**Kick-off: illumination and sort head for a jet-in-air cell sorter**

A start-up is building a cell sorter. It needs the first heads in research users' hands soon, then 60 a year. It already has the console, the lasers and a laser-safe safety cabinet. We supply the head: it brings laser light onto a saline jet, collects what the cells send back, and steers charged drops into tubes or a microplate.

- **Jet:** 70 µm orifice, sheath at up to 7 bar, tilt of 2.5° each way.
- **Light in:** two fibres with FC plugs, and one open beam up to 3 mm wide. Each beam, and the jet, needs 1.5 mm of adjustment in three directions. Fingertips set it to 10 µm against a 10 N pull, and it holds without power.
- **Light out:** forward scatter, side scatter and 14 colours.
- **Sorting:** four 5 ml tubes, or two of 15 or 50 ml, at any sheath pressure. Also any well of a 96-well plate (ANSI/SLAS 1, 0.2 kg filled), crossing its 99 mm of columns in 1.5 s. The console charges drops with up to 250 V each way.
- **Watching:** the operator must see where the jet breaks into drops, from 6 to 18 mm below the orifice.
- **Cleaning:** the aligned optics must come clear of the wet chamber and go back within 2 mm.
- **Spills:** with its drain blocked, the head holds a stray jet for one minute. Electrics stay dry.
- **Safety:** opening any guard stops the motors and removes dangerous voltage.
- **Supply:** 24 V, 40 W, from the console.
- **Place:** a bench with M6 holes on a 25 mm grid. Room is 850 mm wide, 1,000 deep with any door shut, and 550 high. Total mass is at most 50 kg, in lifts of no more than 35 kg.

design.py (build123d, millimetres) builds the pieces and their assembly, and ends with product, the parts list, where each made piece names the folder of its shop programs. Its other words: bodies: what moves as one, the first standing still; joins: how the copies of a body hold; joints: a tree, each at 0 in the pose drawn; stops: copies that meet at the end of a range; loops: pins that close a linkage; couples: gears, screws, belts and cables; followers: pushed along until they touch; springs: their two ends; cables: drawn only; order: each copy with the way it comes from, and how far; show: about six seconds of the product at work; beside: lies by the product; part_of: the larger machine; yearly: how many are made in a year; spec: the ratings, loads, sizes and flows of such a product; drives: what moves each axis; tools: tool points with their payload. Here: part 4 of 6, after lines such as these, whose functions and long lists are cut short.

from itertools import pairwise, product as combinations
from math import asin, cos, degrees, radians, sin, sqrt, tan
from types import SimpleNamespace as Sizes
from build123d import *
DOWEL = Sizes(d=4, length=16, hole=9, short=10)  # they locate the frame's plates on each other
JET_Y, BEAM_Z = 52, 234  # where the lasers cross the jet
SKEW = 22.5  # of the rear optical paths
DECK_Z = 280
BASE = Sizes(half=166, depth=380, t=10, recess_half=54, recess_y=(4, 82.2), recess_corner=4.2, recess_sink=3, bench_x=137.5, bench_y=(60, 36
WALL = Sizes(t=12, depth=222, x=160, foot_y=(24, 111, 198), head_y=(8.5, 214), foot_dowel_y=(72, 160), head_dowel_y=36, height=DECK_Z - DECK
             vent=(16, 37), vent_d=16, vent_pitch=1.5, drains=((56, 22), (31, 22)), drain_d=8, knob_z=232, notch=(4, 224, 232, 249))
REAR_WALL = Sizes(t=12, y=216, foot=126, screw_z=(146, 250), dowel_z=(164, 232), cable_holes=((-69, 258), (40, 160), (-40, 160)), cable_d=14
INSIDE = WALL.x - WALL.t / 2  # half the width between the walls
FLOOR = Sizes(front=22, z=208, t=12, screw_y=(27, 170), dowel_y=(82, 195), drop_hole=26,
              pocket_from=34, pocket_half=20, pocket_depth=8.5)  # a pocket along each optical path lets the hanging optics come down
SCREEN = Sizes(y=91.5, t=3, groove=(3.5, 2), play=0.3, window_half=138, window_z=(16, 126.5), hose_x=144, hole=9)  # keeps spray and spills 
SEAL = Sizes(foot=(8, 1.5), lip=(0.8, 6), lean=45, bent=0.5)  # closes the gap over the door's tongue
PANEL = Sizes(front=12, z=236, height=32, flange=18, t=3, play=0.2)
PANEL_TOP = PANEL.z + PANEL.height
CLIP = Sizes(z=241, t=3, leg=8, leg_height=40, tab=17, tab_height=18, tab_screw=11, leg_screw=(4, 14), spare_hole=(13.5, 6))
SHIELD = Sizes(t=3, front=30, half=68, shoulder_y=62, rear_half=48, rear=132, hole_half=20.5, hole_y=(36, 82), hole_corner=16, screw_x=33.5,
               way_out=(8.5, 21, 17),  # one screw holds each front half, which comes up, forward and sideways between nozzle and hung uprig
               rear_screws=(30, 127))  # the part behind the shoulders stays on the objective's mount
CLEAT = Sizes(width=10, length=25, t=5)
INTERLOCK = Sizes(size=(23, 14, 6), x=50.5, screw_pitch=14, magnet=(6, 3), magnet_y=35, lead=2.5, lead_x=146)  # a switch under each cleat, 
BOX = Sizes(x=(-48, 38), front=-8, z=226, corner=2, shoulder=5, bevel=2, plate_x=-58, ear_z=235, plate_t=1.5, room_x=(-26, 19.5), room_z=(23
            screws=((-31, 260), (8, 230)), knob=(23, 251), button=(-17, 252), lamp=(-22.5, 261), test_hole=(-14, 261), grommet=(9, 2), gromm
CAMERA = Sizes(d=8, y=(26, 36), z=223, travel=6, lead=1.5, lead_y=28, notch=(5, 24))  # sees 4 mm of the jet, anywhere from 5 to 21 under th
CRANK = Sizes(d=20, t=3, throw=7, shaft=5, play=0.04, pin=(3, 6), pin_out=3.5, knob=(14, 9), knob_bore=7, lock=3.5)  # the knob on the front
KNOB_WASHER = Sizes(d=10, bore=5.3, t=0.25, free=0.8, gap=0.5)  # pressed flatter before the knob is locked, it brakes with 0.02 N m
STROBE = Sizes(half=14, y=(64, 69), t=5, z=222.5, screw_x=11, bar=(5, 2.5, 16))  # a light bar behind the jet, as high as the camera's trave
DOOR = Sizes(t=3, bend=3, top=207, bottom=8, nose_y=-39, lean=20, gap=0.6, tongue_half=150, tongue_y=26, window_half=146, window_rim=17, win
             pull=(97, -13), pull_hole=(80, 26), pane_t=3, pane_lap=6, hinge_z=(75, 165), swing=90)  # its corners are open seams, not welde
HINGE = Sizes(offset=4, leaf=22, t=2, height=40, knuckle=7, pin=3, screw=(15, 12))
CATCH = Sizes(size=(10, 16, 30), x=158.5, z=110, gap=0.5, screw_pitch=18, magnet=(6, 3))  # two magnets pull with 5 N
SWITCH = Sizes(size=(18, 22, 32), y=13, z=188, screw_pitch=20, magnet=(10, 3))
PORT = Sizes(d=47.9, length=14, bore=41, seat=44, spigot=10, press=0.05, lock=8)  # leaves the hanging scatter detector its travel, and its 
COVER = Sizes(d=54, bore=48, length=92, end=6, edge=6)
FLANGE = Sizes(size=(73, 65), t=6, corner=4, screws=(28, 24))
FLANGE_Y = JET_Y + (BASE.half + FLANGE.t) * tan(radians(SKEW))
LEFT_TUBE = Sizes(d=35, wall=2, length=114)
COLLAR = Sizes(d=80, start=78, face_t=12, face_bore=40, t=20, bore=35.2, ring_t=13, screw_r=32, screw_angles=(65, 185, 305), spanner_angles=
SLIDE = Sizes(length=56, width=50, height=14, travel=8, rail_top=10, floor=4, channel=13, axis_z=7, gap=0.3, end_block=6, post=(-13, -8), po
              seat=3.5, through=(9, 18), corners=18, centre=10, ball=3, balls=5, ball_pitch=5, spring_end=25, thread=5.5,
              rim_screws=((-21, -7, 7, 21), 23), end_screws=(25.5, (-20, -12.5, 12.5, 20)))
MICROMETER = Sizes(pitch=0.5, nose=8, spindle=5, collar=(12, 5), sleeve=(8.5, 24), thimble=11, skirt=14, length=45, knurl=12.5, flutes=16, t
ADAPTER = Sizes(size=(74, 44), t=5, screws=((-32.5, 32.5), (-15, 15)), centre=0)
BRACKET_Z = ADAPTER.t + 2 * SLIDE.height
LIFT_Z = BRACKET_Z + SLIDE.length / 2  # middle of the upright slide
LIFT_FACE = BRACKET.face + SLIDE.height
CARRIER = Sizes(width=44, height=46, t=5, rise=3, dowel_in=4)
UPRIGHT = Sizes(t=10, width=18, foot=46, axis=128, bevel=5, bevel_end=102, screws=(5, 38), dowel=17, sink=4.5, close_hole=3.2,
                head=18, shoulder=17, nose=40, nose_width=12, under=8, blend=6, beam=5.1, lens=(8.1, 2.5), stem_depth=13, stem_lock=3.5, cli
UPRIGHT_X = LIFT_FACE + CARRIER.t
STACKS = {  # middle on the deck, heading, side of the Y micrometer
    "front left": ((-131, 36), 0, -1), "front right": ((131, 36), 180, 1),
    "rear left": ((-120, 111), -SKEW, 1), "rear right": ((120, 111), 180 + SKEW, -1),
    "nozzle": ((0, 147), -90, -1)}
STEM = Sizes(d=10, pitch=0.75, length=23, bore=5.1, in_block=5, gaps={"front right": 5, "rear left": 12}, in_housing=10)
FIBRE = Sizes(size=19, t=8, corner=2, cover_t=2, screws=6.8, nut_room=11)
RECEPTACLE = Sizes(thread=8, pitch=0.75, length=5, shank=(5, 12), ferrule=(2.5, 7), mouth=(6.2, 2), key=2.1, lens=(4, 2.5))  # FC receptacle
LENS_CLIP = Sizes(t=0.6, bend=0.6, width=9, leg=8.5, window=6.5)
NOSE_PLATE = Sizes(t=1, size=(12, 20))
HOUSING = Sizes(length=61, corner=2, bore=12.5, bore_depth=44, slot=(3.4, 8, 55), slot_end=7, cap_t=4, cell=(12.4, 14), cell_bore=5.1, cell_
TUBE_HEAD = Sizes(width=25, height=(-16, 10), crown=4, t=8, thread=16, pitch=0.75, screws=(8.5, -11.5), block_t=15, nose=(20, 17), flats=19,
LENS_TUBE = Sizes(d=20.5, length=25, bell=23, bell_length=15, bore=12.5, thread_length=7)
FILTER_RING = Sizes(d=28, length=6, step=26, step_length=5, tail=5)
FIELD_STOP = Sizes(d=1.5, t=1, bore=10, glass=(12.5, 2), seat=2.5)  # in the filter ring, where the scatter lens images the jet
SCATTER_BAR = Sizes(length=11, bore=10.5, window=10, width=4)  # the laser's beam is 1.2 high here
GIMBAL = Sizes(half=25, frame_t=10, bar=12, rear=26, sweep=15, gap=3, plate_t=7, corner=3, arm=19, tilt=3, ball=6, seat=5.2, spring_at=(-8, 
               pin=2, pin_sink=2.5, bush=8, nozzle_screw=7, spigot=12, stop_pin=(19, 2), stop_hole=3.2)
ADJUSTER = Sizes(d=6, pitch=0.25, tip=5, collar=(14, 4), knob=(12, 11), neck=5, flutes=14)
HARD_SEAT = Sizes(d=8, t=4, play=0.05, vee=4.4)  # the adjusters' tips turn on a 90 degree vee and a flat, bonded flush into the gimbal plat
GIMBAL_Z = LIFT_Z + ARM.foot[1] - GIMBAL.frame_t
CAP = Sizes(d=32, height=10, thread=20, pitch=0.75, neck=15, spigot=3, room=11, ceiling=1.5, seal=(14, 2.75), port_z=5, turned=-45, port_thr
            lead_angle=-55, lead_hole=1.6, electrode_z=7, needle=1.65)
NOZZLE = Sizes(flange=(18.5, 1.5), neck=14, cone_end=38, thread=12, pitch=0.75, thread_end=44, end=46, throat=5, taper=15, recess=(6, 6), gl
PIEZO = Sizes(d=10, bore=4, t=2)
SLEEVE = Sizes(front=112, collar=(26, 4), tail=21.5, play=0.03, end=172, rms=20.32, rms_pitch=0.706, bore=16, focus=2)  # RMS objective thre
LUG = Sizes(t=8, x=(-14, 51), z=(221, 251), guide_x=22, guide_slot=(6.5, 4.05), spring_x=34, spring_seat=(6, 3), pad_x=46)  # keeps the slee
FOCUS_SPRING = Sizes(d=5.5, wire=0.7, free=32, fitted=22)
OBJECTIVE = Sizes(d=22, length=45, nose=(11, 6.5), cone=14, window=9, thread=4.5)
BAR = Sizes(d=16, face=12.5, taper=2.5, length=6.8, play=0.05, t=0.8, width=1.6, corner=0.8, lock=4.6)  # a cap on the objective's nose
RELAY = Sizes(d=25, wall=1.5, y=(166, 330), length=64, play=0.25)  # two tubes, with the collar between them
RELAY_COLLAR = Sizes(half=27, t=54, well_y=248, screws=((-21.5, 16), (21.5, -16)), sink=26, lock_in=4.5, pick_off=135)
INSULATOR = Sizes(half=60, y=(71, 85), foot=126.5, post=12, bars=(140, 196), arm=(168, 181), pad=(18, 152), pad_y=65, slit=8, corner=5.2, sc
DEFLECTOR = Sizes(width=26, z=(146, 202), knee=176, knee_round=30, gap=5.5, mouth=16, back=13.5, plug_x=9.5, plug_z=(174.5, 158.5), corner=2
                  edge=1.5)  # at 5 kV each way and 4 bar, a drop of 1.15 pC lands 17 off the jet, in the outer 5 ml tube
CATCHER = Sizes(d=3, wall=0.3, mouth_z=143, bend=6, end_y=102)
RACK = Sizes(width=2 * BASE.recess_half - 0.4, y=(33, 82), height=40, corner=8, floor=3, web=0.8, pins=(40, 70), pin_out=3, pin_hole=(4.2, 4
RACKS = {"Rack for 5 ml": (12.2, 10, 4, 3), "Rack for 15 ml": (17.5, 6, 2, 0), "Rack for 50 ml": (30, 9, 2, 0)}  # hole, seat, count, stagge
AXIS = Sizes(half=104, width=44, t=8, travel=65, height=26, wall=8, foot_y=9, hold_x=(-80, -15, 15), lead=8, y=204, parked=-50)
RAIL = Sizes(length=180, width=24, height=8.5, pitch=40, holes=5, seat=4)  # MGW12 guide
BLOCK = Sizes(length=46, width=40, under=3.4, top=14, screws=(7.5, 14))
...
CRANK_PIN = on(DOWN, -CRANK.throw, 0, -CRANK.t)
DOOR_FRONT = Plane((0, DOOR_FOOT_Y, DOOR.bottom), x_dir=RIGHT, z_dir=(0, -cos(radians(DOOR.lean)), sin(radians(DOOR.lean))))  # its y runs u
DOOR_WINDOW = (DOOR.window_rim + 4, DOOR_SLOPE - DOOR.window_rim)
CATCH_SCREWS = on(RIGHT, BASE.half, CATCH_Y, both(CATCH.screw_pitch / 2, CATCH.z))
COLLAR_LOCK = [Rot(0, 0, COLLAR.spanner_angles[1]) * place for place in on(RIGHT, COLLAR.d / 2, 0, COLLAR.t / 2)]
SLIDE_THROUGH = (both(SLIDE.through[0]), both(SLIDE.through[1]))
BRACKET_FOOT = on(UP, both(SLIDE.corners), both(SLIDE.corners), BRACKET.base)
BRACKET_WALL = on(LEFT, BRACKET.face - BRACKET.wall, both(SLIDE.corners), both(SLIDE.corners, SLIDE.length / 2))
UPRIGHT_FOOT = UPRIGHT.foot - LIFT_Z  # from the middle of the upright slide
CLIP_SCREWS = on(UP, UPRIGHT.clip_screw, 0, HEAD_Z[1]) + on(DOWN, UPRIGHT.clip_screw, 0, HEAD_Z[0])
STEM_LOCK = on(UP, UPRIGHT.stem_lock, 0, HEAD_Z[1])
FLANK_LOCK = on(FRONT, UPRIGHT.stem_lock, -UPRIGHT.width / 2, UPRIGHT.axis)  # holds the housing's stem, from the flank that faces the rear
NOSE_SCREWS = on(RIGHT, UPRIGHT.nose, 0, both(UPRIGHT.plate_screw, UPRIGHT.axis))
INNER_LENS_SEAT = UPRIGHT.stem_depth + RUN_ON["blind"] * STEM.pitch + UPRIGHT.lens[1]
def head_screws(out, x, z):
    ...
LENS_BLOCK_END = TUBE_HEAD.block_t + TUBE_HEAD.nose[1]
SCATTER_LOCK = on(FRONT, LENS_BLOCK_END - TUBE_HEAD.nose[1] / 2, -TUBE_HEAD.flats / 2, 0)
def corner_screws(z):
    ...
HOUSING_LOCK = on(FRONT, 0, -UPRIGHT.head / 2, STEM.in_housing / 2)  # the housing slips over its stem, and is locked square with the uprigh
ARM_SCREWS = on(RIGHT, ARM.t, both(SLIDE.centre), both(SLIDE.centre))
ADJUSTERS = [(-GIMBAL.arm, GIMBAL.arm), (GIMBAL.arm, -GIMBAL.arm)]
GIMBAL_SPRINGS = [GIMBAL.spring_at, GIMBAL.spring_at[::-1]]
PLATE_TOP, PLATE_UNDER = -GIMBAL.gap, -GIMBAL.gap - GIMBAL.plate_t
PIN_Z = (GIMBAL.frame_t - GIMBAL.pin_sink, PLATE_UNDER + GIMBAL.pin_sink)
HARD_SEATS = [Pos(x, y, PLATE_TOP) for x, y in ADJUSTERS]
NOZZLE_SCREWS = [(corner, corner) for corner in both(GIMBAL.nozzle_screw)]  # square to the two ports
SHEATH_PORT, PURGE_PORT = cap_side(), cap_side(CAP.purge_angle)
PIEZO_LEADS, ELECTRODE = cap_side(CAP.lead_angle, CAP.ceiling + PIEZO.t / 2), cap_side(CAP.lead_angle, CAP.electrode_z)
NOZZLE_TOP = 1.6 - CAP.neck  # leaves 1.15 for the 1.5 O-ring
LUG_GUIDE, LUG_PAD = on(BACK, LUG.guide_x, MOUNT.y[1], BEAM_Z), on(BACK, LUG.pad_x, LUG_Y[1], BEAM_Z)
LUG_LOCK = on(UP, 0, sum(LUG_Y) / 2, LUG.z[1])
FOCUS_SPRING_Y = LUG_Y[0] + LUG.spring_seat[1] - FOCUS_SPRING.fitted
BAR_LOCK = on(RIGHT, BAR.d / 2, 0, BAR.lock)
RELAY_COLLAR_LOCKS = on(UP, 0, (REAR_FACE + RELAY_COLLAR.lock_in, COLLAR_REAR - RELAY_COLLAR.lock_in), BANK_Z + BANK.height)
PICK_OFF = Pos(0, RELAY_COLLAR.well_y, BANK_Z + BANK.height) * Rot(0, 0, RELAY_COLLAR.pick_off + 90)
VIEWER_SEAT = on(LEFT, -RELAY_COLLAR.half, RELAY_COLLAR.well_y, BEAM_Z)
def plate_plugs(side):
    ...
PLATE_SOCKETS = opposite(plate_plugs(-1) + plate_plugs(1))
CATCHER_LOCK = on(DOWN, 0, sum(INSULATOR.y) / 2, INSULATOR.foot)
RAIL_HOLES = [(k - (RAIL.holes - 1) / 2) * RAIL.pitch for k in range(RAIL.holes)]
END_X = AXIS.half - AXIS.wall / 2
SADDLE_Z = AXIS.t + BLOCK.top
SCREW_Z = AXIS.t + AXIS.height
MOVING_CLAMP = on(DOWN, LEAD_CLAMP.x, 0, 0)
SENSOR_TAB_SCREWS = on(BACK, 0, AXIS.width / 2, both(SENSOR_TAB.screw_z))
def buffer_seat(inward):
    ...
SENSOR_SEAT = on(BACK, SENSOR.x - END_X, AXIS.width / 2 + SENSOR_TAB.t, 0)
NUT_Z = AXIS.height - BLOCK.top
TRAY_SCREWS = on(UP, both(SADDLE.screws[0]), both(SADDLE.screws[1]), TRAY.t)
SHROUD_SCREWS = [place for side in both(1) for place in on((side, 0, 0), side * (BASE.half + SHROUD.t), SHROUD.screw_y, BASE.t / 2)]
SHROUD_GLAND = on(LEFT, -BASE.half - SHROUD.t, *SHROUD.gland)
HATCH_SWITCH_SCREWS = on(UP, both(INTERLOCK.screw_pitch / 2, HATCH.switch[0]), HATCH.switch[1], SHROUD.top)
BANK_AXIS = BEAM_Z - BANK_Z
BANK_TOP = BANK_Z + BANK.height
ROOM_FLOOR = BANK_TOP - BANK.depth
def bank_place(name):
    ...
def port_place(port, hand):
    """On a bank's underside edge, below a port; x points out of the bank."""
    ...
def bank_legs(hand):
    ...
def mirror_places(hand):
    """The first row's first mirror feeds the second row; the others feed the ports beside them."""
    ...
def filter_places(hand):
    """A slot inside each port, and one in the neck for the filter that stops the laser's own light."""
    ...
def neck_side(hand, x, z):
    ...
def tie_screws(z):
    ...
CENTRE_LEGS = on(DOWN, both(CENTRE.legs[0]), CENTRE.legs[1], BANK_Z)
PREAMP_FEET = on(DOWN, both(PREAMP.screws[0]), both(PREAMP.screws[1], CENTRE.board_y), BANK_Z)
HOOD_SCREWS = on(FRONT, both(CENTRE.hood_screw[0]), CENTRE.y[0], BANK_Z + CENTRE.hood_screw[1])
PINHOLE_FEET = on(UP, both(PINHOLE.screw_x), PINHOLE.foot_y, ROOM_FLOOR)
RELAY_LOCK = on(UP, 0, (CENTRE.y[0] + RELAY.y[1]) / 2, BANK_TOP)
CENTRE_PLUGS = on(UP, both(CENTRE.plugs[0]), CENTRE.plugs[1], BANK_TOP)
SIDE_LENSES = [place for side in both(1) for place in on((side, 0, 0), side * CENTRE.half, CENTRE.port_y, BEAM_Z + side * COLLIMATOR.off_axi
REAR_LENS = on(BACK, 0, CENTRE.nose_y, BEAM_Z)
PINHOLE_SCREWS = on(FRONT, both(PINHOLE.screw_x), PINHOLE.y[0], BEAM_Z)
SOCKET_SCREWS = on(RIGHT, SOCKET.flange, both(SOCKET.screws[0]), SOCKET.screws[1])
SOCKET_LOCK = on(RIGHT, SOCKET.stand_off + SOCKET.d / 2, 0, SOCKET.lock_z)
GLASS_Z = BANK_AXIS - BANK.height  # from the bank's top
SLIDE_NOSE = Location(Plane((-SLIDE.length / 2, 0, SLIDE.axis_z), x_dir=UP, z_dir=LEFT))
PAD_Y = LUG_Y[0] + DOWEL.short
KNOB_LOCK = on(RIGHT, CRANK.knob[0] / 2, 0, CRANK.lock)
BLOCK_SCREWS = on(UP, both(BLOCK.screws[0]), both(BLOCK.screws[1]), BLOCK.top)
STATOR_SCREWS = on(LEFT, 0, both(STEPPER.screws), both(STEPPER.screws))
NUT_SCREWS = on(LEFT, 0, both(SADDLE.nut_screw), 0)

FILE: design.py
def make_photomultiplier():
    """Its window looks along -x, on the bank's axis."""
    with BuildPart() as tube:
        turned(barrel(PMT.d, 0, PMT.length))
        slab((-PMT.d, 1.5 - PMT.d / 2), both(PMT.d), both(12, BANK_AXIS - SOCKET.floor), mode=CUT)
    return tube.part


def make_photomultiplier_cap():
    with BuildPart() as cap:
        turned([(PMT.d - 1, 0), (PMT.d - 1, PMT.cap - 1), (PMT.d - 3, PMT.cap)])
        rod(on(UP, PMT.lead, 0, PMT.cap), 8, (0, 2))
    return cap.part


def make_port_plug():
    with BuildPart() as plug:
        turned([(BANK.light - 1, -5), (BANK.light + 0.5, -4), (BANK.light + 0.5, 0), (BANK.light + 5, 0), (BANK.light + 4, 1.5)])
    return plug.part


def make_prism_stack():
    """Two small prisms turn the upper and lower pinholes' light to right and left; the middle one passes."""
    size, height = PINHOLE.prism
    with BuildPart() as stack:
        slab(both(size / 2), both(size / 2), (0, height))
        for side, span in ((-1, (0, height / 2 - 2)), (1, (height / 2 + 2, height))):
            prism([(side * size / 2, size / 2), (-side * size / 2, size / 2), (-side * size / 2, -size / 2)], Plane.XY, span, CUT)
    return stack.part


# ================================================================ where every copy stands, and in which order it goes in
places, bodies, order, joins = {}, {"frame": []}, [], []
joints, stops, loops, followers, springs, couples, drives, cables = [], [], [], [], [], [], [], []


def point(place, offset=(0, 0, 0)):
    return [round(v, 3) for v in (place * Pos(*offset)).position]


def way(place, direction=UP):
    return [round(v, 5) for v in (place * Pos(*direction)).position - place.position]


def copy(piece, place, body="frame"):
    places.setdefault(piece, []).append(place)
    bodies.setdefault(body, []).append(f"{piece}-{len(places[piece])}")
    return bodies[body][-1]


def put(steps, names, source=UP, travel=60):
    steps.append({"put": names, "from": list(source), "travel": travel})
    return names


def fit(steps, piece, place=Location(), source=UP, body="frame", travel=60, join=None):
    """One copy in one step; join names what holds it, and how."""
    name = put(steps, [copy(piece, place, body)], source, travel)[0]
    if join:
        joins.append([name, *join])
    return name


def fasten(steps, piece, seats, depth=0, within=Location(), body="frame", travel=30, join=None):
    """Screws, pins or plugs on their seats, so deep under the face; those that point the same way go in one step."""
    seats = sunk([within * seat for seat in seats], depth)
    names = [name for source in dict.fromkeys(tuple(way(seat)) for seat in seats)
             for name in put(steps, [copy(piece, seat, body) for seat in seats if tuple(way(seat)) == source], source, travel)]
    if join:
        joins.extend([name, *join] for name in names)
    return names


def dowelled(piece, seats):
    """A plate with its dowels pressed in half way; gives the steps that start a sub-assembly, and the plate."""
    steps = []
    plate = fit(steps, piece)
    fasten(steps, "Dowel 4x16", seats, DOWEL.length / 2, join=(plate, "press"))
    return steps, plate


def bring(steps, name, built, source=UP, travel=80, path=None):
    """A sub-assembly that is built aside, and goes in as one."""
    steps.append({"group": name, "steps": built})
    steps.append({"put": ["@" + name], **({"path": path} if path else {"from": list(source), "travel": travel})})


def facing(origin, out, x=None):
    return Location(Plane(origin=origin, x_dir=x, z_dir=out))


def fit_lead_clamp(steps, seat, body="frame"):
    fit(steps, "Lead clamp", seat, way(seat), body, 10)
    fasten(steps, "Cap screw M3x12", [seat], -LEAD_CLAMP.size[2], body=body)

def fit_linear_axis(name, place, fixed, setting, held_by):
    """A lead screw axis of the plate arm, with its saddle at setting; gives the place of the saddle's top. Its screws take medium thread lock."""
    moving, turning, along = f"arm {name}", f"arm {name} rotor", way(place, RIGHT)
    rail, block, saddle = place * Pos(0, 0, AXIS.t), place * Pos(setting, 0, AXIS.t), place * Pos(setting, 0, SADDLE_Z)
    motor, motor_plate, end_block = place * Pos(AXIS.half, 0, SCREW_Z), place * Pos(END_X, 0, SCREW_Z), place * Pos(-END_X, 0, SCREW_Z)
    steps, drive, end = [], [], []
    fit(steps, "Axis bed", place, UP, fixed)
    _, guide = put(steps, [copy("Guide rail", rail, fixed), copy("Guide block", block, moving)])
    for covered in (False, True):  # the block is slid aside for the screws under it
        fasten(steps, "Cap screw M4x10", on(UP, [x for x in RAIL_HOLES if (abs(x - setting) < BLOCK.length / 2 + 4) == covered], 0, RAIL.seat), 0, rail, fixed)
    steps[-1]["aside"] = {guide: way(place, (-setting, 0, 0))}
    fit(steps, "Saddle", saddle, UP, moving)
    fasten(steps, "Cap screw M3x6", BLOCK_SCREWS, -SADDLE.floor, block, moving)
    stator, rotor, nut = put(drive, [copy("Stepper stator", motor, fixed), copy("Stepper rotor", motor, turning), copy("Lead nut", saddle * Pos(SADDLE.half, 0, NUT_Z), moving)], along)
    fit(drive, "Motor plate", motor_plate, way(place, LEFT), fixed, 220)
    fasten(drive, "Cap screw M3x8", STATOR_SCREWS, 3.5 - AXIS.wall, motor, fixed)
    fasten(drive, "Buffer", buffer_seat(-1), 0, motor_plate, fixed, 10)
    fit(drive, "Sensor tab", motor_plate, way(place, BACK), fixed, 10)
    fasten(drive, "Cap screw M3x8", SENSOR_TAB_SCREWS, -SENSOR_TAB.t, motor_plate, fixed)
    for piece in ("Home sensor", "Sensor nut"):
        fasten(drive, piece, SENSOR_SEAT, 0, motor_plate, fixed)
    bring(steps, f"{name} motor", drive, along, 220)
    fasten(steps, "Cap screw M3x12", NUT_SCREWS, -SADDLE.wall, saddle * Pos(SADDLE.half, 0, NUT_Z), moving, 14)
    housing = fit(end, "Bearing block", end_block, UP, fixed)
    seat = end_block * facing((AXIS.wall / 2 - END_BEARING.width, 0, 0), RIGHT)
    outer, inner = put(end, [copy("Bearing outer ring", seat, fixed), copy("Bearing inner ring", seat, turning)], along, 20)
    fasten(end, "Buffer", buffer_seat(1), 0, end_block, fixed, 10)
    bring(steps, f"{name} bearing", end, way(place, LEFT), 30)
    fasten(steps, "Cap screw M3x10", on(DOWN, both(END_X), both(AXIS.foot_y), 0), 3.5, place, fixed)
    if fixed != "frame":
        fit_lead_clamp(steps, place * facing(MOVING_CLAMP[0].position, DOWN, RIGHT), fixed)
    bring(order, f"{name} axis", steps)
    fasten(order, "Cap screw M3x10", on(UP, *held_by, AXIS.t), 3.5, place, fixed)
    joins.extend([[outer, housing, "press"], [inner, rotor, "press"]])
    joints.append({"name": moving, "type": "slide", "on": fixed, "moves": moving, "at": point(block), "axis": along, "range": [-AXIS.travel - setting, AXIS.travel - setting]})
    joints.append({"name": turning, "type": "hinge", "on": fixed, "moves": turning, "at": point(motor), "axis": along})
    couples.append({"follows": turning, "drive": moving, "ratio": -360 / AXIS.lead, "between": [rotor, nut], "unit": True})
    drives.append({"joint": moving, "by": [stator, rotor], "rated": 60, "peak": 85, "speed": 99, "brake": False})  # 0.2 N m at 740 rpm, 0.28 at rest, on 8 of lead, 40% efficient
    return saddle * Pos(0, 0, SADDLE.height)


def fit_board(steps, piece, place, feet):
    fasten(steps, "Standoff", feet)
    fit(steps, piece, place, way(feet[0]))
    fasten(steps, "Pan screw M3x6", feet, -DRIVER.stand - BOARD_T)


DRIVER_PLACE = Pos(*DRIVER.centre, BASE.t + DRIVER.stand)
PREAMP_PLACE = Pos(0, CENTRE.board_y, BANK_Z - PREAMP.stand) * Rot(0, 180, 0)
STROBE_LAMP = facing((0, STROBE.y[0], STROBE.z), FRONT, UP)
CRANK_PLACE = facing((BOX.knob[0], PANEL.front + PANEL.t, BOX.knob[1]), FRONT, RIGHT)


def fit_base():
    base = fit(order, "Base plate")
    fasten(order, "Dowel 4x10", RACK_PINS, DOWEL.short - RACK.pin_out, join=(base, "press"))
    fasten(order, "Spill barb", SPILL_PORT)
    fit_board(order, "Driver board", DRIVER_PLACE, on(UP, *DRIVER_FEET, BASE.t))
    fit(order, "Deflection supply", Pos(*HIGH_VOLTAGE.centre, BASE.t))
    fasten(order, "Pan screw M3x6", SUPPLY_FEET, -HIGH_VOLTAGE.flange[1])
    fasten(order, "Pan screw M3x5", BOND)
    fit_lead_clamp(order, facing(FIXED_CLAMP[0].position, UP, RIGHT))
    y_saddle = fit_linear_axis("Y", Y_AXIS_PLACE, "frame", AXIS.travel, BED_HOLD)
    x_saddle = fit_linear_axis("X", Pos(*y_saddle.position), "arm Y", AXIS.parked, BED_MIDDLE)
    fit(order, "Tray arm", x_saddle, UP, "arm X")
    fasten(order, "Cap screw M3x10", TRAY_SCREWS, 3.5, x_saddle, "arm X")
    return x_saddle * Pos(0, -TRAY.reach, TRAY.t)


def fit_shroud():
    steps = []
    shroud = fit(steps, "Motor shroud")
    fasten(steps, "Cable gland", SHROUD_GLAND)
    fit(steps, "Gland nut", SHROUD_GLAND[0] * Pos(0, 0, -SHROUD.t - 4), RIGHT, travel=15)
    for x, y in SHROUD.grommets:
        fit(steps, "Shroud grommet", Pos(x, y, SHROUD.top), travel=10, join=(shroud, "snap"))
    seat = facing((*HATCH.switch, SHROUD.top - SHROUD.t), DOWN, RIGHT)
    fit(steps, "Shield switch", seat, DOWN, travel=10)
    fasten(steps, "Button screw M3x10", HATCH_SWITCH_SCREWS)
    fasten(steps, "Switch nut", on(UP, both(INTERLOCK.screw_pitch / 2), 0, INTERLOCK.size[2]), 0, seat)
    bring(order, "shroud", steps, UP, 140)
    fasten(order, "Button screw M3x6", SHROUD_SCREWS)
    steps = []
    hatch = fit(steps, "Hatch")
    fit(steps, "Shield magnet", facing((HATCH.switch[0], BASE.depth, HATCH.magnet_z), FRONT), FRONT, travel=10, join=(hatch, "glue"))
    bring(order, "hatch", steps, BACK, 20)
    fasten(order, "Button screw M3x8", HATCH_SCREWS, -HATCH.t)


def build_objective():
    """The collection objective in its sliding sleeve; gives its steps, and the pad that the focus screw pushes."""
    (steps, mount), lug_steps = dowelled("Objective mount", MOUNT_DOWELS + LUG_GUIDE), []
    shoulder, seat = facing((0, SLEEVE.front, BEAM_Z), BACK, UP), facing((LUG.spring_x, FOCUS_SPRING_Y, BEAM_Z), BACK)
    sleeve = fit(steps, "Focus sleeve", shoulder, FRONT, "focus", 65)
    spring = fit(steps, "Focus spring", seat, BACK, travel=25)
    fit(steps, "Objective", shoulder, FRONT, "focus", 10)
    cap = facing((0, SLEEVE.front - OBJECTIVE.length - BAR.t, BEAM_Z), BACK, RIGHT)
    fit(steps, "Obscuration bar", cap, FRONT, "focus", 10)
    fasten(steps, "Set screw M2x2", BAR_LOCK, (BAR.d - OBJECTIVE.nose[0]) / 2 - 2, cap, "focus")
    lug = fit(lug_steps, "Focus lug", body="focus")
    pad, = fasten(lug_steps, "Focus pad", LUG_PAD, LUG.t, body="focus", join=(lug, "press"))
    bring(steps, "focus lug", lug_steps, BACK, 30)
    fasten(steps, "Set screw M3x6", LUG_LOCK, LUG.z[1] - BEAM_Z - (SLEEVE.tail - SLEEVE.play) / 2 - 6, body="focus")
    joints.append({"name": "focus", "type": "slide", "on": "frame", "moves": "focus", "at": point(shoulder), "axis": BACK, "range": both(SLEEVE.focus)})
    stops.extend({"joint": "focus", "at": end, "between": [moving, mount]} for end, moving in zip(both(SLEEVE.focus), (lug, sleeve)))
    springs.append({"copy": spring, "from": ["frame", point(seat)], "to": ["focus", point(seat, (0, 0, FOCUS_SPRING.fitted))]})
    return steps, pad


def build_floor(objective):
    """The chamber floor with what stands on it; gives its steps."""
    (steps, floor), sill_steps, camera, strobe = dowelled("Chamber floor", floor_dowels(-1) + floor_dowels(1)), [], [], []
    sill = fit(sill_steps, "Sill")
    fasten(sill_steps, "Dowel 4x35", CAMERA_GUIDES, DOWEL.length / 2, join=(sill, "press"))
    bring(steps, "sill", sill_steps, UP, 30)
    fasten(steps, "Cap screw M3x25", SILL_SCREWS)
    fit(camera, "Camera slide", body="camera")
    fit(camera, "Drop camera", facing((0, 0, CAMERA.z), BACK), FRONT, "camera", 25)
    fasten(camera, "Set screw M3x3", CAMERA_LOCK, body="camera")
    bring(steps, "drop camera", camera, UP, 50)
    fit(steps, "Sill strip", source=FRONT)
    fasten(steps, "Button screw M3x8", STRIP_SCREWS)
    holder = fit(strobe, "Strobe holder")
    fit(strobe, "Strobe lamp", STROBE_LAMP, FRONT, travel=10, join=(holder, "glue"))
    bring(steps, "strobe", strobe, UP, 20)
    fasten(steps, "Pan screw M2x8", STROBE_SCREWS)
    bring(steps, "objective", objective, UP, 30)
    fasten(steps, "Cap screw M4x20", MOUNT_SCREWS)
    fit(steps, "Door seal", source=DOWN, travel=10, join=(floor, "glue"))
    return steps


def fit_sorter():
    """The insulator goes in from the front, under the door's seal, with its two leads threaded through the screen; then catcher and plates."""
    steps = []
    insulator = fit(steps, "Insulator")
    sockets = fasten(steps, "Plate socket", PLATE_SOCKETS, join=(insulator, "press"))
    bring(order, "insulator", steps, path=[[0, 0, -SEAL.lip[1] - 1], [0, -SCREEN.y, 0]])
    fasten(order, "Cap screw M4x16", INSULATOR_SCREWS, 4)
    fit(order, "Waste catcher", Pos(0, JET_Y, CATCHER.mouth_z), FRONT)
    fasten(order, "Set screw M3x6", CATCHER_LOCK)
    for side, name, turn in ((-1, "left", 180), (1, "right", 0)):
        steps = []
        fit(steps, "Deflection plate", Pos(0, INSULATOR.pad_y - DEFLECTOR.width / 2) * Rot(0, 0, turn))
        plugs = fasten(steps, "Plate plug", plate_plugs(side))
        bring(order, f"{name} deflection plate", steps, FRONT, 60)
        joins.extend([plug, sockets.pop(0), "press"] for plug in plugs)


def fit_chamber():
    """Floor and rear wall are stood on the left wall's dowel holes, the screen slides up into its groove, and the right wall goes on top; the whole is then set on the base."""
    objective, pad = build_objective()
    floor = build_floor(objective)
    rear, rear_wall = dowelled("Rear wall", rear_wall_dowels(-1) + rear_wall_dowels(1))
    fasten(rear, "Wall grommet", [place for x, z in REAR_WALL.cable_holes for place in on(BACK, x, REAR_FACE, z)], join=(rear_wall, "snap"))
    (steps, left_wall), (right, right_wall), baffle = dowelled("Left wall", foot_dowels(-1) + head_dowels(-1)), dowelled("Right wall", foot_dowels(1) + head_dowels(1)), []
    bring(steps, "chamber floor", floor, RIGHT, 30)
    bring(steps, "rear wall", rear, RIGHT, 2 * BASE.half)
    fasten(steps, "Cap screw M4x16", wall_screws(-1), 5)
    screen = fit(baffle, "Splash screen")
    fasten(baffle, "Screen grommet", SCREEN_HOLES, join=(screen, "snap"))
    fasten(baffle, "Stream camera", STREAM_CAMERA)
    fasten(baffle, "Stream lamp", STREAM_LAMP)
    bring(steps, "splash screen", baffle, DOWN, FLOOR.z)
    bring(steps, "right wall", right, RIGHT, 30)
    fasten(steps, "Cap screw M4x16", wall_screws(1), 5)
    bring(order, "chamber", steps, UP, 140)
    joins.append([screen, "Base plate-1", "glue"])
    fasten(order, "Cap screw M5x16", on(DOWN, both(WALL.x), WALL.foot_y, 0), 5.5)
    fit(order, "Screen cover", source=FRONT, travel=100)
    fasten(order, "Cover screw", COVER_SCREWS)
    fasten(order, "Drain fitting", DRAINS)
    fasten(order, "Suction spigot", VENT)
    fit_shroud()
    fit_sorter()
    seat, turn = FOCUS_BUSH[0], 360 * SLEEVE.focus / ADJUSTER.pitch
    bush, tip = put(order, [copy("Focus bush", seat * Pos(0, 0, -GIMBAL.frame_t)), copy("Focus screw", seat * Pos(0, 0, PAD_Y - REAR_FACE), "focus screw")], BACK, 80)
    joins.append([bush, rear_wall, "press"])
    joints.append({"name": "focus screw", "type": "screw", "pitch": ADJUSTER.pitch, "on": "frame", "moves": "focus screw", "at": point(seat), "axis": FRONT, "range": both(turn)})
    followers.append({"joint": "focus", "between": [pad, tip], "toward": 1})


def fit_deck():
    steps, crank_steps = [], []
    panel = fit(steps, "Front panel")
    fasten(steps, "Lead grommet", CAMERA_LEAD_HOLE, join=(panel, "snap"))
    crank = fit(crank_steps, "Camera crank", CRANK_PLACE, body="camera knob")
    fasten(crank_steps, "Dowel 3x6", CRANK_PIN, CRANK.pin[1] - CRANK.pin_out, CRANK_PLACE, "camera knob", join=(crank, "press"))
    bring(steps, "camera crank", crank_steps, BACK, 40)
    bring(order, "front panel", steps, FRONT, 40)
    for side in both(1):
        fit(order, "Panel clip", Location(Plane((side * INSIDE, PANEL.front, CLIP.z), x_dir=(-side, 0, 0), z_dir=(0, 0, side))), FRONT)
        fasten(order, "Button screw M3x8", clip_screws(side), -CLIP.t)
    fasten(order, "Button screw M3x6", TAB_SCREWS, -CLIP.t)
    for side, name, turned_over in ((-1, "left", 180), (1, "right", 0)):
        steps, seat = [], facing((side * INTERLOCK.x, INTERLOCK_Y, SHIELD_UNDER - CLEAT.t), DOWN, RIGHT)
        fit(steps, "Shield cleat", Pos(0, 0, SHIELD_UNDER - CLEAT.t / 2) * Rot(0, turned_over, 0))
        fit(steps, "Shield switch", seat, DOWN, travel=10)
        fasten(steps, "Button screw M3x10", on(UP, both(INTERLOCK.screw_pitch / 2), 0, INTERLOCK.size[2]), 0, seat)
        bring(order, f"{name} cleat", steps, BACK, 25)
    fasten(order, "Button screw M3x8", PANEL_SCREWS)
    fit(order, "Rear shield")
    fasten(order, "Button screw M3x8", REAR_SHIELD_SCREWS)
    fit(order, "Deck")
    fasten(order, "Cap screw M6x12", deck_screws(DECK_Z), 6)
    fasten(order, "Post knob", on(FRONT, -WALL.x - 2, 0, WALL.knob_z))


def fit_shields():
    """The front halves go in last, and so come out with the aligned optics in place."""
    up, forward, sideways = SHIELD.way_out
    for side, name, turned_over in ((1, "right", 0), (-1, "left", 180)):
        steps = []
        shield = fit(steps, "Light shield", Pos(0, 0, PANEL_TOP - SHIELD.t / 2) * Rot(0, turned_over, 0))
        fit(steps, "Shield magnet", facing((side * INTERLOCK.x, INTERLOCK.magnet_y, SHIELD_UNDER), DOWN), DOWN, travel=10, join=(shield, "glue"))
        bring(order, f"{name} shield", steps, path=[[0, 0, up], [0, -forward, 0], [side * sideways, 0, 0], [0, -SHIELD.shoulder_y, 0]])
    fasten(order, "Button screw M3x8", on(UP, both(SHIELD.screw_x), SHIELD.screw_y, PANEL_TOP))


def load_labware(tray):
    plate = copy("Microplate", tray * Pos(0, 0, -TRAY.nest[2]), "arm X")
    order.append({"put": [plate], "path": [[0, 0, TRAY.nest[2] + 0.5], [0, -200, 0]]})
    joins.append([plate, "Tray arm-1", "rests"])
    for rack, spot in zip(RACKS, RACK.stowed):  # those not in use stand on the bench, at the right
        fit(order, rack, Pos(*spot) * Rot(0, 0, 90) * Pos(0, JET_Y - sum(RACK.y) / 2))


def fit_front_box():
    steps = []
    fit(order, "Box plate", source=FRONT)
    box = fit(steps, "Front box")
    fasten(steps, "Push button", box_face(*BOX.button))
    fit(steps, "Ready lamp", box_face(*BOX.lamp, BOX.front + BOX.wall + 1)[0], BACK, travel=25, join=(box, "glue"))
    fit(steps, "Box grommet", Pos(*BOX.grommet, PANEL_TOP), travel=10, join=(box, "snap"))
    bring(order, "front box", steps, FRONT, 30)
    fasten(order, "Pan screw M3x20", box_face(*BOX.screws[0]), 3)
    fasten(order, "Cap screw M3x25", box_face(*BOX.screws[1]), 3)
    seat = facing((BOX.knob[0], BOX.front, BOX.knob[1]), FRONT, UP)
    washer = fit(order, "Knob washer", seat * Pos(0, 0, (KNOB_WASHER.gap - KNOB_WASHER.free) / 2), FRONT, "camera knob", 15)
    knob = seat * Pos(0, 0, KNOB_WASHER.gap)
    fit(order, "Box knob", knob, FRONT, "camera knob", 15)
    fasten(order, "Set screw M3x4", KNOB_LOCK, (CRANK.knob[0] - CRANK.shaft + CRANK.play) / 2 - 4, knob, "camera knob")
    joints.append({"name": "camera knob", "type": "hinge", "on": "frame", "moves": "camera knob", "at": point(CRANK_PLACE), "axis": BACK, "range": both(round(CRANK_SWING)), "holds_by": [washer, box]})
    joints.append({"name": "camera", "type": "slide", "on": "frame", "moves": "camera", "at": point(CAMERA_GUIDES[0]), "axis": UP})
    loops.append({"between": ["camera", "camera knob"], "type": "slot", "at": point(CRANK_PLACE * CRANK_PIN[0], (0, 0, CRANK.pin_out / 2)), "axis": BACK, "along": RIGHT})
    stops.extend({"joint": "camera knob", "at": end, "between": ["Camera slide-1", stop]} for end, stop in zip(both(round(CRANK_SWING)), ("Sill-1", "Front panel-1")))


def fit_beam_ports():
    fit(order, "Port flange", PORT_PLACE, LEFT, join=("Left wall-1", "press"))
    fit(order, "Side cover", PORT_PLACE, LEFT, travel=30)
    fasten(order, "Button screw M3x6", on(RIGHT, COVER.d / 2, 0, PORT.lock), 0, PORT_PLACE)
    for side, piece in ((-1, "Left beam tube"), (1, "Right beam tube")):
        steps, out = [], (side * cos(radians(SKEW)), sin(radians(SKEW)), 0)
        axis = facing((side * (BASE.half + FLANGE.t), FLANGE_Y, BEAM_Z), out, (-side * out[1], side * out[0], 0))
        flange = fit(steps, "Tube flange", facing((side * BASE.half, FLANGE_Y, BEAM_Z), (side, 0, 0), BACK))
        fit(steps, piece, axis, out, join=(flange, "weld"))  # TIG, painted afterwards
        bring(order, piece.lower(), steps, (side, 0, 0), 30)
        fasten(order, "Cap screw M4x12", flange_screws(side), -FLANGE.t, travel=12)
        if side < 0:
            steps = []
            start = axis * Pos(0, 0, COLLAR.start + COLLAR.face_t) * Rot(0, 180, 0) * Rot(0, 0, -90)
            fit(steps, "Collar", start * Pos(0, 0, -COLLAR.t))
            fit(steps, "Collar face", start, way(start))
            fit(steps, "Collar ring", start * Pos(0, 0, -COLLAR.t - COLLAR.ring_t), out)
            fasten(steps, "Button screw M5x45", ring_of(COLLAR.screw_r, COLLAR.screw_angles, COLLAR.face_t), 0, start, travel=50)
            bring(order, "collar", steps, out, 50)
            fasten(order, "Set screw M5x10", COLLAR_LOCK, (COLLAR.d - LEFT_TUBE.d) / 2 - 10, start * Pos(0, 0, -COLLAR.t))


def fit_door():
    steps, hinge_at = [], (-BASE.half - HINGE.offset, 0)
    door = fit(steps, "Door", body="door")
    fit(steps, "Door pane", Location(DOOR_FRONT) * Pos(0, sum(DOOR_WINDOW) / 2, -DOOR.t - DOOR.pane_t), BACK, "door", 120, (door, "glue"))
    fit(steps, "Door pull", Pos(*DOOR.pull, DOOR.top), UP, "door", 25, (door, "snap"))
    fit(steps, "Door magnet", facing((BASE.half - DOOR.t, -SWITCH.magnet[0] / 2 - 1, SWITCH.z), LEFT), LEFT, "door", 10, (door, "glue"))
    catch = fit(steps, "Catch block", source=BACK, body="door", travel=25)
    fasten(steps, "Button screw M3x8", CATCH_SCREWS, body="door")
    fit(steps, "Catch magnet", facing((CATCH.x, -CATCH.gap - CATCH.magnet[1], CATCH.z), BACK), BACK, "door", 10, (catch, "glue"))
    fit(order, "Catch magnet", facing((CATCH.x, 0, CATCH.z), BACK), FRONT, travel=10, join=("Right wall-1", "glue"))
    for z in DOOR.hinge_z:
        leaves = put(steps, [copy("Hinge fixed leaf", Pos(*hinge_at, z)), copy("Hinge moving leaf", Pos(*hinge_at, z), "door")], LEFT, 20)
    fasten(steps, "Button screw M3x5", hinge_screws(-1), -HINGE.t, body="door")
    bring(order, "door", steps, FRONT, 60)
    fasten(order, "Button screw M3x6", hinge_screws(1), -HINGE.t)
    fit(order, "Door switch", facing((BASE.half, SWITCH.y, SWITCH.z), RIGHT, UP), RIGHT)
    fasten(order, "Cap screw M3x10", SWITCH_SCREWS, -5)
    joints.append({"name": "door", "type": "hinge", "on": "frame", "moves": "door", "at": [*hinge_at, DOOR.hinge_z[0]], "axis": DOWN, "range": [0, DOOR.swing], "holds_by": "hand"})  # shut, its magnets hold it
    stops.extend([{"joint": "door", "at": 0, "between": [door, "Right wall-1"]}, {"joint": "door", "at": DOOR.swing, "between": leaves[::-1]}])


def fit_slide(steps, name, place, under, carriage_moves):
    """A ball slide whose spring holds its post against the micrometer; gives what fits that micrometer later."""
    lower, upper = (under, name) if carriage_moves else (name, under)
    spring_seat = place * facing((SLIDE.post[1], 0, SLIDE.axis_z), RIGHT)
    body, carriage, spring = put(steps, [copy("Slide body", place, lower), copy("Slide carriage", place, upper), copy("Slide spring", spring_seat, upper)], way(place), 30)
    advance = way(place, LEFT if carriage_moves else RIGHT)
    joints.append({"name": name, "type": "slide", "on": under, "moves": name, "at": point(place, (0, 0, SLIDE.axis_z)), "axis": advance, "range": both(SLIDE.travel)})
    springs.append({"copy": spring, "from": [lower, point(spring_seat)], "to": [upper, point(place, (SLIDE.spring_end, 0, SLIDE.axis_z))]})
    stops.extend({"joint": name, "at": end, "between": [body, carriage]} for end in both(SLIDE.travel))
    return name, place * SLIDE_NOSE, upper, body


def fit_micrometer(name, nose, holder, post, kind):
    screw, turn = f"{name} screw", 360 * SLIDE.travel / MICROMETER.pitch
    barrel_copy, spindle = put(order, [copy(f"{kind} barrel", nose, holder), copy(f"{kind} thimble", nose, screw)], way(nose), 20)
    joints.append({"name": screw, "type": "screw", "pitch": MICROMETER.pitch, "on": holder, "moves": screw, "at": point(nose), "axis": way(nose, DOWN), "range": both(turn)})
    followers.append({"joint": name, "between": [post, spindle] if holder != name else [spindle, post], "toward": -1})


def fit_stack(name):
    """Adapter, X and Y slides, bracket and Z slide; gives the place of the Z slide's face."""
    stack, side, nozzle = stack_place(name), STACKS[name][2], name == "nozzle"
    first, second, third = (f"{name} {axis}" for axis in ("YXZ" if nozzle else "XYZ"))
    inward, seats = way(stack, RIGHT), on(UP, *SLIDE_THROUGH, SLIDE.seat)
    lower, upper, bracket = stack * Pos(0, 0, ADAPTER.t), stack * Pos(0, 0, ADAPTER.t + SLIDE.height) * Rot(0, 0, -90 * side), stack * Pos(0, 0, BRACKET_Z)
    lift, face = stack * facing((LIFT_FACE, 0, LIFT_Z), LEFT, DOWN), stack * Pos(LIFT_FACE, 0, LIFT_Z)
    fit(order, "Nozzle adapter" if nozzle else "Adapter plate", stack)
    fasten(order, "Cap screw M3x6", adapter_screws(name), 3 - ADAPTER.t)
    slides = [fit_slide(order, first, lower, "frame", True)]
    fasten(order, "Cap screw M3x8", seats, 0, lower)
    slides.append(fit_slide(order, second, upper, first, True))
    fasten(order, "Cap screw M3x8", seats, 0, upper, first)
    fit(order, "Black angle bracket" if nozzle else "Angle bracket", bracket, UP, second)
    fasten(order, "Cap screw M3x6", BRACKET_FOOT, 3, bracket, second)
    steps = []
    slides.append(fit_slide(steps, third, lift, second, False))
    if nozzle:
        fit(steps, "Nozzle bracket", face, inward, third)
        fasten(steps, "Cap screw M3x8", ARM_SCREWS, 3, face, third)
    else:
        turned_round = Pos(CARRIER.t, 0) * Rot(0, 0, 180) if "right" in name else Location()
        fit(steps, "Rear carrier" if "rear" in name else "Carrier", face * turned_round, inward, third)
        fasten(steps, "Cap screw M3x8", seats, 0, lift, third)
    bring(order, f"{name} lift", steps, UP, 70)
    fasten(order, "Cap screw M3x6", BRACKET_WALL, 4, bracket, second, 12)
    for slide in slides:
        fit_micrometer(*slide, "Plain" if name == "front left" or slide[0] == "nozzle Z" else "Differential")
    return face

def fit_upright(name):
    face, body, steps = fit_stack(name), f"{name} Z", []
    foot = face * Pos(UPRIGHT_X - LIFT_FACE, 0, UPRIGHT_FOOT)
    inward, outward = way(foot, RIGHT), way(foot, LEFT)
    back = foot * facing((0, 0, UPRIGHT.axis), LEFT, UP)
    piece = {"front left": "Tube upright", "rear right": "Housing upright"}.get(name, "Fibre upright")
    upright = fit(steps, piece, foot, UP, body)
    fit(steps, "Dowel 2.5x12", foot * facing((-CARRIER.dowel_in, 0, UPRIGHT.dowel), RIGHT), outward, body, 15, (upright, "press"))
    if piece == "Tube upright":
        nose = foot * Pos(TUBE_HEAD.t, 0, UPRIGHT.axis)
        block = fit(steps, "Lens block", nose, inward, body)
        fasten(steps, "Cap screw M3x10", head_screws(LEFT, 0, UPRIGHT.axis), 3.5, foot, body)
        mouth = nose * facing((LENS_BLOCK_END, 0, 0), LEFT, BACK)
        fit(steps, "Scatter lens", mouth * Pos(0, 0, SCATTER_BAR.length), inward, body, 20, (block, "glue"))
        fit(steps, "Scatter bar", mouth, inward, body, 15)
        fasten(steps, "Set screw M3x3", SCATTER_LOCK, (TUBE_HEAD.flats - TUBE_HEAD.lens[0]) / 2 - 3, nose, body)
        fit(steps, "Lens tube", back, outward, body, 15)
        ring, ring_steps = back * Pos(0, 0, LENS_TUBE.length + LENS_TUBE.bell_length), []
        holder = fit(ring_steps, "Filter ring", ring, UP, body)
        fit(ring_steps, "Scatter filter", ring * Pos(0, 0, FIELD_STOP.seat - FIELD_STOP.glass[1] - FILTER_RING.tail), inward, body, 10, (holder, "glue"))
        bring(steps, "filter ring", ring_steps, outward, 15)
        fit(steps, "Detector can", ring * Pos(0, 0, FILTER_RING.length + FILTER_RING.step_length), outward, body, 15)
    else:
        fit(steps, "Focusing lens", foot * facing((UPRIGHT.nose - UPRIGHT.lens[1], 0, UPRIGHT.axis), RIGHT), inward, body, 10, (upright, "glue"))
    if piece == "Fibre upright":
        gap = STEM.gaps[name]
        fit(steps, "Cylinder lens", back * Pos(0, 0, -INNER_LENS_SEAT), outward, body, 25, (upright, "glue"))
        fit(steps, "Lens clip", foot * Pos(UPRIGHT.nose, 0, UPRIGHT.axis), inward, body, 15)
        fasten(steps, "Pan screw M2x4", CLIP_SCREWS, -LENS_CLIP.t, foot, body)
        stem = fit(steps, "Fibre stem", back * Pos(0, 0, gap + STEM.in_block - STEM.length), outward, body, 15)
        fasten(steps, "Set screw M3x3", STEM_LOCK, (UPRIGHT.head - STEM.d) / 2 - 3, foot, body)
        block = back * Pos(0, 0, gap)
        fit(steps, "Fibre block", block, outward, body, 10)
        fasten(steps, "Set screw M3x3", on(RIGHT, STEM.d / 2 + 3, 0, STEM.in_block / 2), 0, block, body)
        seat = block * Pos(0, 0, STEM.in_block)
        receptacle, lens = put(steps, [copy("Fibre receptacle", seat, body), copy("Collimating lens", seat * Pos(0, 0, -RECEPTACLE.shank[1]), body)], outward, 20)
        joins.extend([[receptacle, stem, "glue"], [lens, receptacle, "glue"]])
        fit(steps, "Fibre cover", block * Pos(0, 0, FIBRE.t), outward, body, 10)
        fasten(steps, "Pan screw M2x5", corner_screws(FIBRE.t + FIBRE.cover_t), 0, block, body)
    if piece == "Housing upright":
        fit(steps, "Nose plate", foot * facing((UPRIGHT.nose, 0, UPRIGHT.axis), RIGHT, UP), inward, body, 10)
        fasten(steps, "Pan screw M2x4", NOSE_SCREWS, -NOSE_PLATE.t, foot, body)
        fit(steps, "Fibre stem", back * Pos(0, 0, STEM.in_housing - STEM.length), outward, body, 15)
        fasten(steps, "Set screw M3x3", FLANK_LOCK, (UPRIGHT.width - STEM.d) / 2 - 3, foot, body)
        fit(steps, "Expander housing", back, outward, body, 20)
        fasten(steps, "Set screw M3x3", HOUSING_LOCK, (UPRIGHT.head - STEM.d) / 2 - 3, back, body)
        seat, cell = back * Pos(0, 0, HOUSING.slot[2] - HOUSING.cell_at), []
        holder = fit(cell, "Lens cell", seat, UP, body)
        fit(cell, "Expander lens", seat, inward, body, 10, (holder, "glue"))
        bring(steps, "lens cell", cell, outward, 20)
        fasten(steps, "Button screw M3x5", on(BACK, 0, UPRIGHT.head / 2, HOUSING.slot[2]), 1.2, back, body)
        fit(steps, "Expander cap", back * Pos(0, 0, HOUSING.length), outward, body, 10)
        fasten(steps, "Pan screw M2x8", corner_screws(HOUSING.length + HOUSING.cap_t), 0, back, body)
    bring(order, f"{name} upright", steps, inward, 12)
    fasten(order, "Cap screw M3x10", on(RIGHT, UPRIGHT.t, 0, UPRIGHT.screws), UPRIGHT.sink, foot, body, 15)


GIMBAL_PLACE = Pos(0, JET_Y, DECK_Z + GIMBAL_Z)
NOZZLE_PLACE = GIMBAL_PLACE * Pos(0, 0, PLATE_UNDER) * Rot(0, 0, CAP.turned)


def fit_nozzle():
    fit_stack("nozzle")
    held, tilting, steps, nozzle = "nozzle Z", "nozzle lean", [], []
    cap = fit(nozzle, "Nozzle cap", NOZZLE_PLACE, UP, tilting)
    fit(nozzle, "Piezo ring", NOZZLE_PLACE * Pos(0, 0, -CAP.ceiling - PIEZO.t), DOWN, tilting, 20, (cap, "glue"))
    fit(nozzle, "Sample needle", NOZZLE_PLACE, UP, tilting, 50, (cap, "glue"))
    nozzle.append({"put": [copy("Potting", NOZZLE_PLACE, tilting)], "in_place": "poured"})
    joins.append(["Potting-1", cap, "glue"])
    fasten(nozzle, "Charge feed-through", ELECTRODE, 0, NOZZLE_PLACE, tilting, 15, (cap, "glue"))
    fasten(nozzle, "Sheath fitting", SHEATH_PORT, 0, NOZZLE_PLACE, tilting)
    fasten(nozzle, "Purge fitting", PURGE_PORT, 0, NOZZLE_PLACE, tilting)
    for piece, z in (("Cap O-ring", (NOZZLE_TOP + CAP.seal[1] - CAP.neck) / 2), ("Nozzle body", 0), ("Union nut", 0), ("Tip O-ring", NOZZLE.gland[1] / 2 - NOZZLE.end), ("Nozzle tip", 0), ("Tip nut", 0)):
        fit(nozzle, piece, NOZZLE_PLACE * Pos(0, 0, z), DOWN, tilting, 45)
    plate = fit(steps, "Gimbal plate", GIMBAL_PLACE, UP, tilting)
    hard_seats = [fit(steps, piece, GIMBAL_PLACE * place, UP, tilting, 15, (plate, "glue")) for piece, place in zip(("Vee seat", "Flat seat"), HARD_SEATS)]
    bring(steps, "nozzle", nozzle, DOWN, 20)
    fasten(steps, "Cap screw M3x10", [seat for x, y in NOZZLE_SCREWS for seat in on(UP, x, y, PLATE_TOP)], 3.2, GIMBAL_PLACE, tilting)
    pivot = GIMBAL_PLACE * Pos(GIMBAL.arm, GIMBAL.arm, -GIMBAL.gap / 2)
    fit(steps, "Pivot ball", pivot, UP, "nozzle tilt", 15)
    frame = fit(steps, "Gimbal frame", GIMBAL_PLACE, UP, held, 15)
    fasten(steps, "Dowel 2.5x12", on(DOWN, *GIMBAL.stop_pin, 0), 6, GIMBAL_PLACE, held, 20, (frame, "press"))
    for (x, y), turn, source in zip(GIMBAL_SPRINGS, (0, -90), (BACK, RIGHT)):
        centre = GIMBAL_PLACE * Pos(x, y, 0) * Rot(0, 0, turn)
        spring = fit(steps, "Gimbal spring", centre, UP, held, 25)
        for z, body, holder in zip(PIN_Z, (held, tilting), (frame, plate)):
            fit(steps, "Dowel 2x10", centre * facing((0, -5, z), BACK), source, body, 15, (holder, "press"))
        springs.append({"copy": spring, "from": [held, point(centre, (0, 0, PIN_Z[0]))], "to": [tilting, point(centre, (0, 0, PIN_Z[1]))]})
    in_groove = (HARD_SEAT.vee + ADJUSTER.tip - sqrt(2) * ADJUSTER.tip) / 2
    turn = round(360 * 2 * GIMBAL.arm * tan(radians(GIMBAL.tilt)) / ADJUSTER.pitch)
    for (x, y), hard_seat, drop, name, under, axis in zip(ADJUSTERS, hard_seats, (in_groove, 0), ("nozzle tilt", tilting), (held, "nozzle tilt"), (FRONT, RIGHT)):
        seat, screw = GIMBAL_PLACE * Pos(x, y, 0), f"{name} screw"
        bush, tip = put(steps, [copy("Adjuster bush", seat, held), copy("Adjuster screw", seat * Pos(0, 0, PLATE_TOP - drop), screw)], UP, 20)
        joins.append([bush, frame, "press"])
        joints.append({"name": name, "type": "hinge", "on": under, "moves": name, "at": point(pivot), "axis": axis, "range": both(GIMBAL.tilt)})
        joints.append({"name": screw, "type": "screw", "pitch": ADJUSTER.pitch, "on": held, "moves": screw, "at": point(seat), "axis": DOWN, "range": both(turn)})
        followers.append({"joint": name, "between": [hard_seat, tip], "toward": -1})
    fit(order, "Dowel 2.5x12", GIMBAL_PLACE * facing((GIMBAL.bar, GIMBAL.rear - 5, GIMBAL.frame_t / 2), BACK), FRONT, held, 15, ("Nozzle bracket-1", "press"))
    bring(order, "gimbal", steps, path=[[0, -6, 0], [0, 0, 90]])
    fasten(order, "Cap screw M4x16", on(FRONT, 0, GIMBAL.rear - 8, GIMBAL.frame_t / 2), 0, GIMBAL_PLACE, held, 20)


tube_tops = {}


def fit_holder(steps, piece, glass, place, block):
    """A filter or mirror is glued in its holder, which is let down into its slot or well."""
    pair = []
    holder = fit(pair, piece, place)
    fit(pair, glass, place * facing((0, DICHROIC.glass[1] / 2, GLASS_Z), FRONT), way(place, FRONT), travel=10, join=(holder, "glue"))
    bring(steps, f"{holder.lower()} with its glass", pair, UP, 50)
    joins.append([holder, block, "rests"])


def fit_leg(steps, seat):
    """A leg on its levelling foot; the nut locks the two once the pinholes stand on the head's axis."""
    (x, y, _), leg_steps = point(seat), []
    fit(leg_steps, "Levelling foot", Pos(x, y))
    fit(leg_steps, "Foot nut", Pos(x, y, LEG.sole - FOOT.nut[1]), travel=30)
    leg = fit(leg_steps, "Leg", Pos(x, y), travel=30)
    bring(steps, f"{leg.lower()} with its foot", leg_steps, DOWN, 20)


def fit_detectors():
    steps, on_tube = [], BANK_TOP - BEAM_Z - RELAY.d / 2 - 10
    collar = fit(steps, "Relay collar")
    for start, source, lock in zip((RELAY.y[0], RELAY.y[1] - RELAY.length), (FRONT, BACK), RELAY_COLLAR_LOCKS):
        fit(steps, "Relay tube", facing((0, start, BEAM_Z), BACK), source, travel=20)
        fasten(steps, "Set screw M4x10", [lock], on_tube)
    fasten(steps, "Pinhole camera", VIEWER_SEAT)
    bring(order, "relay", steps, BACK, 70)
    fasten(order, "Cap screw M4x35", COLLAR_SCREWS, RELAY_COLLAR.sink - RELAY_COLLAR.t, travel=65)
    fit_holder(order, "Black dichroic holder", "Pick-off plate", PICK_OFF, collar)
    steps = []
    centre = fit(steps, "Centre block")
    fasten(steps, "Side collimator", SIDE_LENSES, COLLIMATOR.seat[1], join=(centre, "glue"))
    fasten(steps, "Rear collimator", REAR_LENS, COLLIMATOR.seat[1], join=(centre, "glue"))
    fasten(steps, "Blanking plug", CENTRE_PLUGS, join=(centre, "press"))
    for seat in CENTRE_LEGS:
        fit_leg(steps, seat)
    fit_board(steps, "Preamplifier board", PREAMP_PLACE, PREAMP_FEET)
    pinholes = []
    carrier = fit(pinholes, "Pinhole carrier")
    fit(pinholes, "Pinhole strip", facing((0, PINHOLE.y[0], BEAM_Z), FRONT, RIGHT), FRONT)
    fasten(pinholes, "Pan screw M2x4", PINHOLE_SCREWS, -PINHOLE.t)
    fit(pinholes, "Prism stack", Pos(0, CENTRE.port_y, BEAM_Z - PINHOLE.prism[1] / 2), join=(carrier, "glue"))
    bring(steps, "pinholes", pinholes)
    fasten(steps, "Cap screw M3x12", PINHOLE_FEET, ROOM_FLOOR - BEAM_Z + PINHOLE.prism[1] / 2, travel=50)
    bring(order, "centre block", steps, BACK, 20)
    fasten(order, "Set screw M4x10", RELAY_LOCK, on_tube)
    fit(order, "Hood", travel=70)
    fasten(order, "Cap screw M3x12", HOOD_SCREWS, HOOD.front - CENTRE.y[0] + 5, travel=20)
    for name, (_, _, hand, fitted) in BANKS.items():
        bank, steps = bank_place(name), []
        block = fit(steps, "Right bank" if hand > 0 else "Left bank", bank)
        for seat in bank_legs(hand):
            fit_leg(steps, bank * seat)
        for port in PORTS:
            mouth = bank * port_place(port, hand)
            if port not in fitted:
                fit(steps, "Port plug", mouth * facing((0, 0, BANK_AXIS), RIGHT), way(mouth, RIGHT), travel=10, join=(block, "press"))
                continue
            fit(steps, "Tube socket", mouth, way(mouth, RIGHT), travel=10)
            fasten(steps, "Cap screw M4x14", SOCKET_SCREWS, 0, mouth, travel=55)
            tube = mouth * Pos(SOCKET.stand_off, 0, SOCKET.floor)
            put(steps, [copy("Photomultiplier", tube), copy("Photomultiplier cap", tube * Pos(0, 0, PMT.length))])
            fasten(steps, "Set screw M3x6", SOCKET_LOCK, (SOCKET.d - PMT.d) / 2 - 6, mouth)
            tube_tops[name, port] = point(tube, (PMT.lead, 0, PMT.length + PMT.cap + 2))
        for port, place in filter_places(hand).items():
            if port in (*fitted, "entrance"):
                glass = SIDE_SCATTER.get((name, port), "Band filter" if port in fitted else "Laser stop filter")
                fit_holder(steps, "Black filter holder" if (name, port) in BLACK_FILTERS else "Blue filter holder", glass, bank * place, block)
            else:
                fit(steps, "Slot blank", bank * place, travel=15, join=(block, "rests"))
        for place in mirror_places(hand):
            glass = SIDE_SCATTER.get((name, *point(place)[:2]), "Dichroic mirror")
            fit_holder(steps, "Blue dichroic holder" if name == "rear" and place.position.Y == 0 else "Black dichroic holder", glass, bank * place, block)
        bring(order, f"{name} bank", steps, UP, 30)
        fasten(order, "Cap screw M4x35", tie_screws(BANK.height), 21, bank, travel=60)
        seam, = neck_side(hand, *SEAM.screw)
        fasten(order, "Seam strip", [facing(seam.position, way(seam), (hand, 0, 0))], 0, bank)
        fasten(order, "Button screw M3x6", [seam], -SEAM.t, bank)


tray_place = fit_base()
fit_chamber()
fit_deck()
fit_front_box()
fit_beam_ports()
for stack_name in ("rear left", "rear right", "front left", "front right"):
    fit_upright(stack_name)
fit_nozzle()
fit_shields()
load_labware(tray_place)
fit_door()
fit_detectors()


# ================================================================ cables and fluid lines
SHEATH = "black rubber"
UNDER_BANKS = 160  # height at which leads cross to the preamplifier
PLUG_HEIGHT = 7
X_BED = (AXIS.y + AXIS.travel, BASE.t + SADDLE_Z + SADDLE.height)  # y and z of its underside


def course(corners, reach, starts_on="frame", carried=0):
    """Straight runs between corners, each rounded for reach on both sides; its first runs may be carried by a moving body."""
    through, runs = [], list(pairwise(map(Vector, corners)))
    for number, (start, end) in enumerate(runs):
        along, length = (end - start).normalized(), (end - start).length
        near = 0 if number == 0 else min(reach, length / 2)
        far = length if number == len(runs) - 1 else length - min(reach, length / 2)
        for distance in sorted({round(near, 2), round(far, 2)}):
            through.append([starts_on if number < carried else "frame", [round(v, 2) for v in start + along * distance], [round(v, 4) for v in along]])
    return through


def cable(d, corners, finish=SHEATH, reach=None, **carrier):
    cables.append({"d": d, "finish": finish, "through": course(corners, reach or 5 * d, **carrier)})


def shifted(corners, offset):
    return [tuple(Vector(corner) + offset) for corner in corners]


def to_driver(plug, height):
    x, y, z = point(DRIVER_PLACE, (*DRIVER_PLUGS[plug], BOARD_T + PLUG_HEIGHT))
    return [(x, y, height), (x, y, z)]


def through_grommet(number, dx, dy, low=95):
    x, y = SHROUD.grommets[number]
    return [(x + dx, y + dy, UNDER_BANKS + 10), (x + dx, y + dy, low)]


def channel_place(row, number):
    """On the preamplifier board; row is -1 in front and 1 behind."""
    return ((PREAMP.channels - 1) / 2 - number) * PREAMP.pitch, row * PREAMP.row


def to_preamplifier(place, height=UNDER_BANKS):
    x, y, z = point(PREAMP_PLACE, (*place, BOARD_T + PLUG_HEIGHT))
    return [(x, y, height), (x, y, z)]


def on_line(piece, corners, back):
    """A fitting on a line's last run, so far back from its end."""
    along = (Vector(corners[-1]) - corners[-2]).normalized()
    return fit(order, piece, facing(Vector(corners[-1]) - along * back, along), [round(v, 4) for v in along], travel=10)
